**Hand-over note: tap for a tea-urn maker**

I have just visited a firm that builds tea urns for canteens and halls. They want a chrome draw-off tap that also carries the urn's level glass, so that one hole in the tank serves both. They need 30,000 a year, at a middle price.

What it fits:
- The urn has an M12 x 1 nipple with 8 mm of thread and a 17 mm gasket, on a flat boss 26 mm across.
- The glass stands upright, 19 mm in front of the mounting face. Its gland has 5 mm of M12 x 1 thread and a 15 mm gasket. It must show the level with the tap open or shut.
- The glass is 12 mm across. Nothing that moves may come within 20 mm of it.
- There is room for 125 mm outwards, 70 mm in height and 65 mm to the user's left of the centre line. On the right there is only 15 mm.
- The stream must fall at least 75 mm in front of the mounting face, to leave room for a mug.
- The tank wall is thin, so the tap may weigh 220 g at most.

What it does:
- It pours at least 2 litres a minute under 300 mm of water.
- It opens or shuts in one short move and stays where it is left. The hand force is 5 to 20 N, 50 mm from the turning axis.
- People lean on the handle: allow 150 N downwards at the same 50 mm.
- The water is at up to 100 °C, and its metals must be accepted for drinking water. The shut tap is tested at 50 kPa.
- Canteen staff strip it for descaling with one spanner. Wear must not call for spare parts.

Our maker is an ordinary tap factory with machining, grinding, forging, casting, polishing and plating. It buys in springs, fasteners, seals, ceramics, pressings, tube and mouldings.

# The design

Positions are in mm from the point where the water axis (X, towards the spout) crosses the plug's upright axis (Z).

**What the urn asks of the tap**

1. **Bore: 6 mm.** Under 300 mm of head, water runs at √(2 × 9.81 × 0.3) = 2.4 m/s. With a discharge coefficient of 0.7, a 5 mm hole passes just 2.0 l/min. A 6 mm hole passes 28.3 mm² × 2.4 m/s × 0.7 = 2.9 l/min.

2. **Worst load: the lean.** 150 N at 50 mm puts up to 7.5 N m into the handle's root and the plug. The test pressure is small beside that.

**Shutting in one move, without soft seats**

3. **A tapered plug turning through 90°.** A lift valve on a 6 mm port needs 6/4 = 1.5 mm of lift, which is one and a half turns at 1 mm pitch, and its soft washer is a spare part. A ball valve turns a quarter, but needs two soft seats and a body that opens. A lapped metal cone needs neither, and wear only lets it sink.

4. **A seat 12 mm across at the ports.** The cross hole's mouths are countersunk, 8.2 mm high but only 6.4 mm wide on the cone, so that no sharp edge sweeps the seat. Port and mouth part after about 62°. The last 28° leave 2.9 mm of land on each side. An 8 mm bore in the same plug would leave 0.7 mm at most.

5. **Taper 1:6 on the diameter.** This multiplies the axial pull about twelve times on the seat. At 1:10 it would be twenty times, and the same pull would need about 31 N at the handle when dry.

**A steady pull on the cone**

6. **A spring under the body.** A nut tightened straight against the body would leave the force to the fitter's feel and could not follow wear. Here the nut locks on a shoulder of the plug's stem, so the sizes set the spring's length. The wire is 1 mm, the coil 8.8 mm outside, with two and a half active coils: about 7.7 N/mm. Squeezed from 10.2 to 5 mm, it pulls with 40 N, and still with 32 N when wear has let the cone sink by 1 mm. A stiffer spring of two active coils, 8.5 mm long when free, would be down to 24 N by then, and a greased handle would move at 3.9 N. The solid length is 4.5 mm.

7. **Hand force.** Greased (friction 0.1), the torque is 0.1 × 40 N × (12 + 1) × 6.24 mm = 324 N mm, or 6.5 N at 50 mm. Dry (0.3), it is 19.5 N. The "+ 1" is the washer's rubbing.

8. **A keyed washer.** A D hole on the stem's flat makes it turn with the plug. It rubs on the body, so the turning does not work the nut loose. Its cup reaches into the body and houses most of the spring, which keeps the tap short below.

9. **1 mm of take-up.** The cone ends 1 mm above the cup. Seat and cone end at the same height, over an 11 mm relief, so wear leaves no ridge there.

**One body for tank, glass and spout**

10. **Gauge port upstream of the plug.** It is therefore always open to the tank. Its axis is 19 mm from the inlet face, on a 15.8 mm boss that carries the 15 mm gasket.

11. **Plug axis 55 mm from the inlet face.** Glass position, glass radius, clearance and hub radius add up to 19 + 6 + 20 + 7.25 = 52.3 mm. The spout's mouth lies 32.5 mm further out.

12. **Inlet flange 23 mm across.** Its rounded edge leaves a flat 18 mm wide for the 17 mm gasket, and it stays on the 26 mm boss.

13. **Cast in one piece.** A forging cannot form the bent passage, and a brazed body adds joints in hot water. The cored passages are 9 mm at the inlet and 8 mm in the spout, and narrow to the 6 mm ports. They also save mass.

**A handle that is leaned on**

14. **A steel stud in a phenolic grip.** A bare metal lever would get hot. The M6 stud's collar seats in a spot face on the hub. At the first thread the lean gives 150 N × 45.9 mm = 6.9 N m. On a 4.77 mm root that is about 645 MPa, even if the collar takes nothing. Class 8.8 yields at about that; class 10.9 yields at 940 MPa.

15. **Open along the spout, shut to the user's left (−Y).** The position shows the state, and the swing uses the free side.

16. **Stops.** A 2.5 mm pin in the back of the plug runs in a notch of the body's rim and meets a wall at each end of the 90°. The notch is open at the top, so the plug lifts out for cleaning.

**How each piece is made**

- **Body:** brass CC754S in the parts list, ordered as lead-free CC768S. Gravity die cast round one sand core, with the parting in the plane of symmetry. Seat bored and lapped; faces, threads and notch machined; outside polished and chromed with the seat masked.
- **Plug:** brass CW617N in the parts list, ordered as lead-free CW724R. Turned from bar; flat and holes milled and drilled; cone lapped and left bare. An undercut lets the nut reach the shoulder.
- **Keyed washer:** brass C260, cold formed from wire with an even 0.8 mm cup wall and roof, then broached and plated.
- **Dome nut:** brass C360 hexagon bar, turned, because pocket and low dome are not standard. M5 x 0.5 gives seven engaged turns in 3.5 mm.
- **Stud:** 23MnB4 steel, cold headed, thread and knurl rolled, hardened, zinc plated.
- **Grip:** phenolic moulded over the stud, parted lengthwise because of its waist.
- **Spring:** coiled from stainless spring wire, ends closed and ground.
- **Bought from stock:** stainless grooved stop pin, 2.5 x 8 mm.

**Order of assembly**

1. Lap plug and body as a pair, wash them, and grease the cone thinly with food-grade grease.
2. Drive the pin into the plug until it stands 1.4 mm out.
3. Lower the plug into the body, pin in the notch.
4. From below, add the washer (cup first), the spring and the nut. Press the nut lightly against the spring to start its thread, and tighten it dry on the shoulder.
5. Screw in the lever with threadlocker rated for 150 °C.
6. Plug the gauge port and test for leaks, first shut, then open with the spout plugged too.

**Check against the brief**

- **Urn and gland threads:** met, 9 and 6 mm deep for 8 and 5 mm.
- **Gaskets and boss:** met, as in 10 and 12.
- **Glass position and level:** met in size; whether the gasket lets the body stop with the port upright is to be tested. Up to a turn may be missing, which is 1 mm of squeeze, so the gasket's thickness has to be settled with the urn maker. The level is true with the tap shut; while it pours, the glass reads about 30 mm low from the water's speed alone. That misses the brief, and a wider passage would only lessen it: will the buyer accept it?
- **20 mm from the glass:** met, 22.7 mm at the hub.
- **Room:** met. 111.7 mm outwards, 69.4 mm high, 56.7 mm to the left, 11.5 mm to the right.
- **Stream at 75 mm:** met, 87.5 mm. The nut hangs 3.1 mm below the mouth, so a tall mug must stay in front of it.
- **Mass:** about 201 g; to be weighed.
- **Flow:** 2.9 l/min by estimate; to be tested. At full wear the hole sits 1 mm low, but its countersinks still cover nearly all of the ports.
- **One short move:** met, 90° between stops. The round pin touches the notch along only about 1.3 mm, so it will bed in a little.
- **Hand force and staying put:** not shown, as the sums pass only narrowly. It is 6.5 to 19.5 N when new, and 0.1 × 32 × 13 × 6.24 / 50 = 5.2 N when fully worn and freshly greased. The spring must still give 5 × 50 / (0.1 × 13 × 6.24) = 31 N when worn, and at most 41 N when new, so its 32 N and 40 N leave about 1 N at each end. Springs vary by more than that, and both friction figures are guesses: the hand force is to be measured greased and dry, new and worn. From that, a spring held to 1 N, or a softer one with more room, has to be worked out before release. After a hard lean the cone wedges; freeing it may take 14 to 20 N, which reaches the limit: to be tested.
- **150 N lean:** strength under a single lean met at the stud, the plug's neck and the barrel; to be tested for the grip, the hub's thread and the seat's thin upper rim. The stud is as in 14; the plug's 10.2 mm neck sees about 72 MPa and the barrel at the inlet thread about 52 MPa, while both brasses yield well above 100 MPa. For repeated leaning, the stud's fatigue life is still to be worked out, with the share that its collar takes. With the tap open, the lean bends the nipple and the thin tank wall with 150 N × 105 mm = 15.8 N m, which the urn maker has to check. With the tap shut, however, the lean tries to unscrew the body with 7.5 N m. Whether the nipple joint holds is to be tested. A body that turns can let boiling water out, so it needs a positive lock against turning on the urn's boss: missed. The lock has to be worked out with the urn maker; the model below doesn't have it, and can't be released without it.
- **50 kPa:** to be tested. The pressure lifts the plug with 0.05 MPa × 71 mm² = 3.6 N against 32 N or more, but tightness rests on the lapping. Plugs and bodies are not interchangeable.
- **100 °C:** phenolic bears it; the grip's touch temperature is to be tested. Some users will wrap their fingers round the grip, so the plug's neck is long enough to carry it about 24 mm above the hot spout. A neck 8 mm shorter would leave 16 mm, less than a finger's thickness. At 24 mm a finger fits, though without much to spare.
- **Drinking water:** lead-free brass ordered for body and plug, which hold the water; the leaded nut sits outside the seal. Acceptance to be tested.
- **Stripping and wear:** met for tools. One 11 mm nut frees the washer, the spring and the plug with its lever, and the spring takes up 1 mm. That is 1/12 = 0.08 mm of wear on the radius; whether it spares the user new parts isn't shown, and needs a wear test. The plug must rise about 34 mm to come out, though, and the 70 mm of height leaves only 0.6 mm: missed. Stripping takes 69.4 + 34 = 103 mm of height; can the urn maker keep that free?
- **Middle price:** not costed. The pieces have to be priced, and the time for lapping 30,000 pairs a year worked out.

design.py (build123d, millimetres) builds the pieces and their assembly, and ends with product, the parts list, where each made piece names the folder of its shop programs. Its other words: bodies: what moves as one, the first standing still; joins: how the copies of a body hold; joints: a tree, each at 0 in the pose drawn; holds_by: the pair that keeps a setting, or hand, or load; stops: copies that meet at the end of a range; springs: their two ends; order: each copy with the way it comes from, and how far; show: about six seconds of the product at work; stands: false if it is held, hung or bolted down; mounted: what a wall, door or bench holds; part_of: the larger machine; yearly: how many are made in a year; spec: the ratings, loads, sizes and flows of such a product; turn: leaves its place by turning.

FILE: design.py
"""Taper-plug tap for a tea urn, with a port for a level gauge."""
from math import asin, cos, radians, sin, tan

from build123d import *


# Body; its origin is where the barrel's axis crosses the plug's
BARREL_D = 16
INLET_X = -55
FLANGE_D, FLANGE_T, FLANGE_SLOPE, FLANGE_R = 23, 5.2, 2.4, 2.5
GAUGE_X, GAUGE_D = -36, 15.8
TOP_Z, BOTTOM_Z = 14, -12
HOUSING_D, HOUSING_FOOT_D, HOUSING_KNEE_Z = 17, 14, 2
SPOUT_D, SPOUT_BEND_R, SPOUT_ANGLE = 13.8, 11, 79
MOUTH_X, MOUTH_Z = 32.5, -19.8
BLEND_R, GAUGE_BLEND_R, LIP_R = 3, 2, 0.8
INLET_BORE, GAUGE_BORE, SPOUT_BORE = 9, 8, 8  # cored passages
PORT_D, PORT_X, FUNNEL_X = 6, 8, 13  # the passages narrow to the seat's ports
PIPE_THREAD, PIPE_PITCH = 12, 1  # ISO 261 M12 x 1 for the urn's nipple and gauge
INLET_THREAD_L, GAUGE_THREAD_L, TAP_LEAD = 9, 6, 2
SEAT_D, TAPER = 12, 1 / 6  # cone at the ports, and its taper on the diameter
SEAT_Z0, RELIEF_D, RELIEF_CHAMFER = -8, 11, 0.3  # the seat ends with the plug's cone, so wear leaves no ridge
TURN, NOTCH_DEPTH = 90, 3.5  # a notch in the back of the rim stops the plug at open and at shut

# Plug; same origin as the body
TAKE_UP = 1  # how far it can sink with wear
HUB_D, HUB_Z0, HUB_Z1, HUB_R = 14.5, 31, 43.8, 1.3  # high enough for fingers between grip and hot spout
COLLAR_D, COLLAR_Z, NECK_Z, NECK_D, NECK_R = 14.3, 18, 22, 10.2, 9
BUTTON_D, BUTTON_Z, BUTTON_R, BEAD_R = 11.5, 46.5, 0.8, 0.4
GROOVE_D, GROOVE_Z, COVE_R = 9.6, 45.2, 0.4
PORT_SINK_D = 8.2  # countersinks break the cross hole's edges where they sweep the seat
STEM_D, STEM_FLAT = 6.5, 2.6  # its flat drives the keyed washer, its shoulder seats the nut
TAIL_D, TAIL_PITCH, TAIL_L, TAIL_CHAMFER = 5, 0.5, 5, 0.3  # M5 x 0.5
UNDERCUT_D, UNDERCUT_W = 4.3, 1.2  # lets the nut run up to the shoulder
LEVER_Z = (HUB_Z0 + HUB_Z1) / 2
LEVER_X, SPOT_FACE_D = 5.6, 11.8  # spot face that seats the stud's collar all round
HUB_CLEAR_D, HUB_THREAD_L, HUB_HOLE_L = 6.1, 10, 11.5  # the mouth clears the stud's plain shank
PIN_D, PIN_L, PIN_CHAMFER, PIN_HOLE_L = 2.5, 8, 0.2, 9  # stop pin, ISO 8741
PIN_Z, PIN_TIP_R, PIN_ANGLE = 13, 8.5, 135  # its place with the tap open

# Washer, spring and nut
WASHER_D, WASHER_T = 13.5, 1.4
CUP_D, CUP_ROOF, CUP_R = 10.8, 0.8, 0.2  # the washer's cup reaches up into the body
WASHER_PLAY = 0.1  # D hole
POCKET_D, NUT_POCKET_L = 9.2, 1  # room for the spring in cup and nut
# The spring gives about 7.7 N/mm: 40 N pull the cone home when new, and 32 N at the end of the take-up
SPRING_D, SPRING_WIRE, SPRING_COILS, SPRING_FREE = 8.8, 1, 2.5, 10.2  # ends closed and ground
NUT_AF, NUT_H, NUT_HEX_H, NUT_BEVEL = 11, 9.1, 3.8, 25
NUT_COLLAR_D, NUT_COLLAR_H, NUT_GAP = 10.8, 1.1, 0.4
NUT_THREAD_L, NUT_HOLE_L = 6, 6.75  # from the pocket's floor

# Lever; the stud's origin is the face that seats on the hub, the grip's is its root
GRIP_L, GRIP_ROOT_D, GRIP_D, GRIP_CROWN_R, GRIP_EDGE_R = 49.5, 13, 16.6, 10, 3
WAIST_D, WAIST_Z, WAIST_R, GRIP_LIP_R = 12.3, 2.5, 15, 0.3
SPIGOT_D, SPIGOT_L = 11.5, 1.3  # covers the stud's collar in the spot face
STUD_D, STUD_PITCH, STUD_OUT, STUD_IN, STUD_CHAMFER = 6, 1, 8.5, 43, 0.5  # M6, class 10.9
STUD_COLLAR_D, STUD_COLLAR_T, STUD_RUN_OUT, STUD_ROOT_R = 9, 2, 1.5, 0.3
STUD_PROUD = 0.3  # the collar stands out of the grip, and keeps the phenolic off the hub
ANCHOR_D, ANCHOR_Z, ANCHOR_W = 4.6, 36, 2  # groove that keys the stud in the grip
KNURL_Z0, KNURL_Z1 = 6, 22  # carries the tightening torque from the grip
STUD_SHANK_D = STUD_D - 0.65 * STUD_PITCH

CONE_Z1 = (COLLAR_D - SEAT_D) / TAPER
WASHER_Z = BOTTOM_Z - WASHER_T
CUP_H = SEAT_Z0 - TAKE_UP - WASHER_Z
NUT_Z = WASHER_Z - NUT_GAP
SHOULDER_Z = NUT_Z - NUT_POCKET_L
SPRING_L = CUP_H - CUP_ROOF + NUT_GAP + NUT_POCKET_L
TAIL_Z = SHOULDER_Z - TAIL_L
GRIP_X = LEVER_X + STUD_PROUD + SPIGOT_L
PIN_TIP = Rot(Z=PIN_ANGLE) * Pos(PIN_TIP_R, 0, PIN_Z) * Rot(Y=90)
NUT_CORNERS = NUT_AF / cos(radians(30))
CROWN_ANGLE = asin((GRIP_D / 2 - GRIP_EDGE_R) / (GRIP_CROWN_R - GRIP_EDGE_R))
GRIP_WIDEST_Z = GRIP_L - GRIP_CROWN_R + (GRIP_CROWN_R - GRIP_EDGE_R) * cos(CROWN_ANGLE)
AXIS_HEIGHT = NUT_H - NUT_Z
UP = (Align.CENTER, Align.CENTER, Align.MIN)
DOWN = (Align.CENTER, Align.CENTER, Align.MAX)


def cone_r(z):
    """Radius of plug and seat at a height."""
    return (SEAT_D + TAPER * z) / 2


def spout_path(start, past):
    """The spout's centre line, from x = start to so far past the mouth."""
    a = radians(SPOUT_ANGLE)
    with BuildLine(Plane.XZ) as path:
        FilletPolyline((start, 0), (MOUTH_X + MOUTH_Z / tan(a), 0),
                       (MOUTH_X + past * cos(a), MOUTH_Z - past * sin(a)), radius=SPOUT_BEND_R)
    return path.line


def body_outside():
    """The body before it is hollowed."""
    with BuildPart() as body:
        with BuildSketch(Plane.XZ):  # plug housing
            with BuildLine():
                foot, knee = (HOUSING_FOOT_D / 2, BOTTOM_Z), (HOUSING_D / 2, HOUSING_KNEE_Z)
                Polyline(foot, (0, BOTTOM_Z), (0, TOP_Z), (HOUSING_D / 2, TOP_Z), knee)
                TangentArc(knee, foot, tangent=(0, -1))
            make_face()
        revolve(axis=Axis.Z)
        with BuildSketch(Plane.XZ) as barrel:  # barrel and inlet flange
            Polygon((0, 0), (INLET_X, 0), (INLET_X, -FLANGE_D / 2), (INLET_X + FLANGE_T, -FLANGE_D / 2),
                    (INLET_X + FLANGE_T + FLANGE_SLOPE, -BARREL_D / 2), (0, -BARREL_D / 2), align=None)
            fillet([v for v in barrel.vertices() if v.X < GAUGE_X and v.Y < -1], FLANGE_R)
        revolve(axis=Axis.X)
        with Locations((GAUGE_X, 0, 0)):  # gauge boss
            Cylinder(GAUGE_D / 2, TOP_Z, align=UP)
        with BuildSketch(Plane.YZ):  # spout
            Circle(SPOUT_D / 2)
        sweep(path=spout_path(0, SPOUT_D))
        split(bisect_by=Plane.XY.offset(MOUTH_Z))
        seams = body.edges().filter_by(GeomType.BSPLINE)
        fillet(seams.filter_by_position(Axis.X, INLET_X, GAUGE_X / 2), GAUGE_BLEND_R)
        fillet(seams.filter_by_position(Axis.X, GAUGE_X / 2, HOUSING_D), BLEND_R)
        fillet([*body.edges().group_by(Axis.Z)[0], body.edges().group_by(Axis.Z)[-1].sort_by(Axis.X)[-1]], LIP_R)
    return body.part


def waterway(past=2):
    """The cored passages, running so far past each opening."""
    with BuildPart() as way:
        with BuildSketch(Plane.XY):
            Polygon((INLET_X - past, 0), (FUNNEL_X, 0), (FUNNEL_X, SPOUT_BORE / 2), (PORT_X, PORT_D / 2),
                    (-PORT_X, PORT_D / 2), (-FUNNEL_X, INLET_BORE / 2), (INLET_X - past, INLET_BORE / 2), align=None)
        revolve(axis=Axis.X)
        with Locations((GAUGE_X, 0, 0)):
            Cylinder(GAUGE_BORE / 2, TOP_Z + past, align=UP)
        with BuildSketch(Plane.YZ.offset(FUNNEL_X)):
            Circle(SPOUT_BORE / 2)
        sweep(path=spout_path(FUNNEL_X, past))
    return way.part


def make_body():
    with BuildPart() as body:
        add(body_outside())
        add(waterway(), mode=Mode.SUBTRACT)
        with Locations((0, 0, BOTTOM_Z)):  # seat
            Cone(cone_r(BOTTOM_Z), cone_r(TOP_Z), TOP_Z - BOTTOM_Z, align=UP, mode=Mode.SUBTRACT)
        with Locations(Plane((0, 0, BOTTOM_Z), z_dir=(0, 0, -1))):  # relief
            CounterSinkHole(RELIEF_D / 2, RELIEF_D / 2 + RELIEF_CHAMFER, SEAT_Z0 - BOTTOM_Z, 90)
        with Locations(Rot(Z=PIN_ANGLE - TURN) * Pos(-PIN_D / 2, -PIN_D / 2, TOP_Z)):  # stop notch
            Box(HOUSING_D, HOUSING_D, NOTCH_DEPTH, align=(Align.MIN, Align.MIN, Align.MAX), mode=Mode.SUBTRACT)
        for face, depth in ((Plane((INLET_X, 0, 0), z_dir=(-1, 0, 0)), INLET_THREAD_L),
                            (Plane((GAUGE_X, 0, TOP_Z)), GAUGE_THREAD_L)):
            with Locations(face):
                CounterBoreHole((PIPE_THREAD - PIPE_PITCH) / 2, PIPE_THREAD / 2, depth, depth + TAP_LEAD)
    return body.part


def corners(sketch, *places):
    """The sketch's vertices at these (diameter, height) places."""
    return [sketch.vertices().sort_by_distance((d / 2, z, 0))[0] for d, z in places]


def plug_profile():
    """Half section from the tail up: stem, cone, collar, neck, hub, groove and button."""
    with BuildSketch() as half:
        with BuildLine():
            Polyline((0, BUTTON_Z), (0, TAIL_Z), (TAIL_D / 2, TAIL_Z), (TAIL_D / 2, SHOULDER_Z),
                     (STEM_D / 2, SHOULDER_Z), (STEM_D / 2, SEAT_Z0), (cone_r(SEAT_Z0), SEAT_Z0),
                     (COLLAR_D / 2, CONE_Z1), (COLLAR_D / 2, COLLAR_Z))
            RadiusArc((COLLAR_D / 2, COLLAR_Z), (NECK_D / 2, NECK_Z), NECK_R)
            Polyline((NECK_D / 2, NECK_Z), (NECK_D / 2, HUB_Z0), (HUB_D / 2, HUB_Z0), (HUB_D / 2, HUB_Z1),
                     (GROOVE_D / 2, HUB_Z1), (GROOVE_D / 2, GROOVE_Z), (BUTTON_D / 2, GROOVE_Z),
                     (BUTTON_D / 2, BUTTON_Z), (0, BUTTON_Z))
        make_face()
        chamfer(corners(half, (TAIL_D, TAIL_Z)), TAIL_CHAMFER)
        fillet(corners(half, (HUB_D, HUB_Z0), (HUB_D, HUB_Z1)), HUB_R)
        fillet(corners(half, (NECK_D, HUB_Z0), (GROOVE_D, HUB_Z1), (GROOVE_D, GROOVE_Z)), COVE_R)
        fillet(corners(half, (BUTTON_D, GROOVE_Z)), BEAD_R)
        fillet(corners(half, (BUTTON_D, BUTTON_Z)), BUTTON_R)
    return half.sketch


def make_plug():
    with BuildPart() as plug:
        with BuildSketch(Plane.XZ):
            add(plug_profile())
            with Locations((UNDERCUT_D / 2, SHOULDER_Z)):
                Rectangle(TAIL_D, UNDERCUT_W, align=(Align.MIN, Align.MAX), mode=Mode.SUBTRACT)
        revolve(axis=Axis.Z)
        with Locations(Plane.YZ.offset(HUB_D / 2), Plane.ZY.offset(HUB_D / 2)):  # cross hole
            CounterSinkHole(PORT_D / 2, (PORT_SINK_D + HUB_D - SEAT_D) / 2, HUB_D, 90)
        with Locations((STEM_FLAT, 0, SEAT_Z0)):  # flat
            Box(STEM_D, STEM_D, SEAT_Z0 - TAIL_Z, align=(Align.MIN, Align.CENTER, Align.MAX), mode=Mode.SUBTRACT)
        with Locations(Plane((LEVER_X, 0, LEVER_Z), z_dir=(1, 0, 0))):  # lever's seat and thread
            Cylinder(SPOT_FACE_D / 2, HUB_D, align=UP, mode=Mode.SUBTRACT)
            Hole(HUB_CLEAR_D / 2, STUD_RUN_OUT)
            CounterBoreHole((STUD_D - STUD_PITCH) / 2, STUD_D / 2, HUB_THREAD_L, HUB_HOLE_L)
        with Locations(PIN_TIP):
            Hole(PIN_D / 2, PIN_HOLE_L)
    return plug.part


def make_stop_pin():
    with BuildPart() as pin:
        Cylinder(PIN_D / 2, PIN_L, align=DOWN)
        chamfer(pin.edges().filter_by(GeomType.CIRCLE), PIN_CHAMFER)
    return pin.part


def make_keyed_washer():
    """Its flange rubs on the body's underside, and the spring presses on the roof of its cup."""
    with BuildPart() as washer:
        Cylinder(WASHER_D / 2, WASHER_T, align=UP)
        Cylinder(CUP_D / 2, CUP_H, align=UP)
        fillet(washer.edges().filter_by(GeomType.CIRCLE), CUP_R)
        Cylinder(POCKET_D / 2, CUP_H - CUP_ROOF, align=UP, mode=Mode.SUBTRACT)
        with BuildSketch():
            Circle(STEM_D / 2 + WASHER_PLAY)
            split(bisect_by=Plane.YZ.offset(STEM_FLAT + WASHER_PLAY), keep=Keep.BOTTOM)
        extrude(amount=CUP_H, mode=Mode.SUBTRACT)
    return washer.part


def make_spring():
    with BuildPart() as spring:
        Cylinder(SPRING_D / 2, SPRING_L, align=UP)
        Hole(SPRING_D / 2 - SPRING_WIRE)
    return spring.part


def nut_profile():
    """Half section: collar, bevelled hexagon band and dome."""
    rim, corner = NUT_COLLAR_D / 2, NUT_CORNERS / 2 + 0.1
    bevel, shoulder = (corner - rim) * tan(radians(NUT_BEVEL)), -NUT_COLLAR_H - NUT_HEX_H
    with BuildSketch() as half:
        with BuildLine():
            Polyline((0, -NUT_H), (0, 0), (rim, 0), (rim, -NUT_COLLAR_H), (corner, -NUT_COLLAR_H - bevel),
                     (corner, shoulder + bevel), (rim, shoulder))
            TangentArc((0, -NUT_H), (rim, shoulder), tangent=(1, 0))
        make_face()
    return half.sketch


def make_dome_nut():
    with BuildPart() as nut:
        with BuildSketch(Plane.XZ):
            add(nut_profile())
        revolve(axis=Axis.Z)
        with BuildSketch():
            RegularPolygon(NUT_AF / 2, 6, major_radius=False)
        extrude(amount=-NUT_H, mode=Mode.INTERSECT)
        Hole(POCKET_D / 2, NUT_POCKET_L)
        with Locations((0, 0, -NUT_POCKET_L)):
            CounterBoreHole((TAIL_D - TAIL_PITCH) / 2, TAIL_D / 2, NUT_THREAD_L, NUT_HOLE_L)
    return nut.part


def make_stud():
    shank, crest, collar = STUD_SHANK_D / 2, STUD_D / 2, STUD_COLLAR_D / 2
    with BuildPart() as stud:
        with BuildSketch(Plane.XZ) as half:
            Polygon((0, -STUD_OUT), (crest, -STUD_OUT), (crest, -STUD_RUN_OUT), (shank, -STUD_RUN_OUT), (shank, 0),
                    (collar, 0), (collar, STUD_COLLAR_T), (shank, STUD_COLLAR_T), (shank, STUD_IN), (0, STUD_IN),
                    align=None)
            chamfer(corners(half, (STUD_D, -STUD_OUT)), STUD_CHAMFER)
            fillet(corners(half, (STUD_SHANK_D, 0), (STUD_SHANK_D, STUD_COLLAR_T)), STUD_ROOT_R)
            with Locations((ANCHOR_D / 2, ANCHOR_Z)):
                Rectangle(shank, ANCHOR_W, align=Align.MIN, mode=Mode.SUBTRACT)
        revolve(axis=Axis.Z)
    return stud.part


def make_grip():
    root, waist, widest = (GRIP_ROOT_D / 2, 0), (WAIST_D / 2, WAIST_Z), (GRIP_D / 2, GRIP_WIDEST_Z)
    brow = (GRIP_CROWN_R * sin(CROWN_ANGLE), GRIP_L - GRIP_CROWN_R * (1 - cos(CROWN_ANGLE)))
    with BuildPart() as grip:
        with BuildSketch(Plane.XZ) as half:
            with BuildLine():
                Polyline((0, GRIP_L), (0, -SPIGOT_L), (SPIGOT_D / 2, -SPIGOT_L), (SPIGOT_D / 2, 0), root)
                RadiusArc(root, waist, WAIST_R)
                Line(waist, widest)
                RadiusArc(widest, brow, -GRIP_EDGE_R)
                RadiusArc(brow, (0, GRIP_L), -GRIP_CROWN_R)
            make_face()
            fillet(corners(half, (GRIP_ROOT_D, 0)), GRIP_LIP_R)
        revolve(axis=Axis.Z)
        with Locations((0, 0, LEVER_X - GRIP_X)):
            add(make_stud(), mode=Mode.SUBTRACT)
    return grip.part


if __name__ == "__main__":
    assembly = Compound(children=[
        Location((0, 0, AXIS_HEIGHT)) * make_body(),  # Body-1
        Location((0, 0, AXIS_HEIGHT)) * make_plug(),  # Plug-1
        Location((0, 0, AXIS_HEIGHT)) * PIN_TIP * make_stop_pin(),  # Stop pin-1
        Location((0, 0, AXIS_HEIGHT + WASHER_Z)) * make_keyed_washer(),  # Keyed washer-1
        Location((0, 0, AXIS_HEIGHT + SHOULDER_Z)) * make_spring(),  # Spring-1
        Location((0, 0, AXIS_HEIGHT + NUT_Z), (0, 0, 30)) * make_dome_nut(),  # Dome nut-1
        Location((LEVER_X, 0, AXIS_HEIGHT + LEVER_Z), (0, 90, 0)) * make_stud(),  # Stud-1
        Location((GRIP_X, 0, AXIS_HEIGHT + LEVER_Z), (0, 90, 0)) * make_grip(),  # Grip-1
    ])


def thread(male, d, pitch, start, end):
    return {"male": male, "d": d, "pitch": pitch, "from": start, "to": end}


ORDER_AS = {"Body": "lead-free brass CC768S", "Plug": "lead-free brass CW724R"}

product = {
    "name": "Taper-plug urn tap with gauge port",
    "yearly": 30000,
    "pieces": {
        # The cones are unplated, lapped as a pair and sealed by a film of food-grade grease
        "Body": {"folder": "body", "material": "brass CC754S", "finish": "chrome", "threads": [
            thread(False, PIPE_THREAD, PIPE_PITCH, [INLET_X, 0, 0], [INLET_X + INLET_THREAD_L, 0, 0]),
            thread(False, PIPE_THREAD, PIPE_PITCH, [GAUGE_X, 0, TOP_Z], [GAUGE_X, 0, TOP_Z - GAUGE_THREAD_L])]},
        "Plug": {"folder": "plug", "material": "brass CW617N", "finish": "chrome", "threads": [
            thread(True, TAIL_D, TAIL_PITCH, [0, 0, TAIL_Z], [0, 0, SHOULDER_Z - UNDERCUT_W]),
            thread(False, STUD_D, STUD_PITCH, [LEVER_X - STUD_RUN_OUT, 0, LEVER_Z],
                   [LEVER_X - HUB_THREAD_L, 0, LEVER_Z])]},
        "Stop pin": {"bought": "grooved pin 2.5 x 8, stainless, ISO 8741", "material": "stainless steel 303",
                     "finish": "stainless steel", "grams": 0.3},
        "Keyed washer": {"folder": "keyed_washer", "material": "brass C260", "finish": "chrome"},
        "Spring": {"folder": "spring", "material": "stainless spring steel 301", "finish": "stainless steel"},
        "Dome nut": {"folder": "dome_nut", "material": "brass C360", "finish": "chrome", "threads": [
            thread(False, TAIL_D, TAIL_PITCH, [0, 0, -NUT_POCKET_L], [0, 0, -NUT_POCKET_L - NUT_THREAD_L])]},
        "Stud": {"folder": "stud", "material": "bolt steel 23MnB4", "finish": "zinc steel", "threads": [
            thread(True, STUD_D, STUD_PITCH, [0, 0, -STUD_OUT], [0, 0, -STUD_RUN_OUT])]},
        "Grip": {"folder": "grip", "material": "bakelite", "finish": "black plastic"},
    },
    "bodies": {"body": ["Body-1"],
               "plug": ["Plug-1", "Stop pin-1", "Keyed washer-1", "Spring-1", "Dome nut-1", "Stud-1", "Grip-1"]},
    "joins": [
        ["Grip-1", "Stud-1", "overmould"],
        ["Stop pin-1", "Plug-1", "press"],
        ["Stud-1", "Plug-1", "glue"],  # screwed home with a threadlocker for 150 C
    ],
    # Open with the lever along the spout, shut a quarter turn to the front
    # Friction keeps its setting: the spring pulls the cones together; the lever takes 6.5 N greased and 19.5 N dry
    "joints": [{"name": "turn", "type": "hinge", "on": "body", "moves": "plug", "at": [0, 0, AXIS_HEIGHT],
                "axis": [0, 0, -1], "range": [0, TURN], "holds_by": ["Plug-1", "Body-1"]}],
    "stops": [{"joint": "turn", "at": at, "between": ["Stop pin-1", "Body-1"]} for at in (0, TURN)],
    "springs": [{"copy": "Spring-1", "from": ["plug", [0, 0, AXIS_HEIGHT + SHOULDER_Z]],
                 "to": ["plug", [0, 0, AXIS_HEIGHT + SHOULDER_Z + SPRING_L]]}],

    "order": [
        {"put": ["Body-1"]},
        {"group": "pinned plug", "steps": [
            {"put": ["Plug-1"]}, {"put": ["Stop pin-1"], "from": list(Plane(PIN_TIP).z_dir), "travel": 10}]},
        {"put": ["@pinned plug"], "from": [0, 0, 1], "travel": 40},
        {"put": ["Keyed washer-1"], "from": [0, 0, -1], "travel": 15},
        {"put": ["Spring-1"], "from": [0, 0, -1], "travel": 15},
        # The nut is tightened dry on the stem's shoulder, and comes off again for cleaning
        {"put": ["Dome nut-1"], "from": [0, 0, -1], "travel": 15},
        {"group": "lever", "steps": [{"put": ["Stud-1"]}, {"put": ["Grip-1"], "from": [1, 0, 0], "travel": GRIP_L}]},
        {"put": ["@lever"], "from": [1, 0, 0], "travel": 40},
    ],
    "show": [{"move": {"turn": TURN}, "seconds": 2}, {"move": {"turn": 35}, "seconds": 1.5},
             {"move": {"turn": TURN}, "seconds": 1}, {"move": {"turn": 0}, "seconds": 1.5}],
    "stands": False,
    "mounted": ["Body-1"],
    "part_of": "tea urn",

    "spec": {
        "size": [112, 23, 69],
        "grams": 201,
        "mates": [["Body-1", "M12x1"]],  # inlet and gauge port
        "loads": [{"joint": "turn", "newtons": 20}, {"in": "Body-1", "bar": 0.5},
                  {"on": "Grip-1", "newtons": 150, "way": [0, 0, -1],  # a hand leaning on the lever
                   "at": [GRIP_X + 0.8 * GRIP_L, 0, AXIS_HEIGHT + LEVER_Z]}],
        # The gauge port is always open to the inlet, and takes the urn's sight glass
        "flows": [{"of": "hot water", "bar": 0.5, "in": [INLET_X + 1, 0, AXIS_HEIGHT],
                   "out": [MOUTH_X, 0, AXIS_HEIGHT + MOUTH_Z + 1],
                   "open": {"turn": 0}, "shut": {"turn": TURN}, "bore": 5.5}],
    },
}
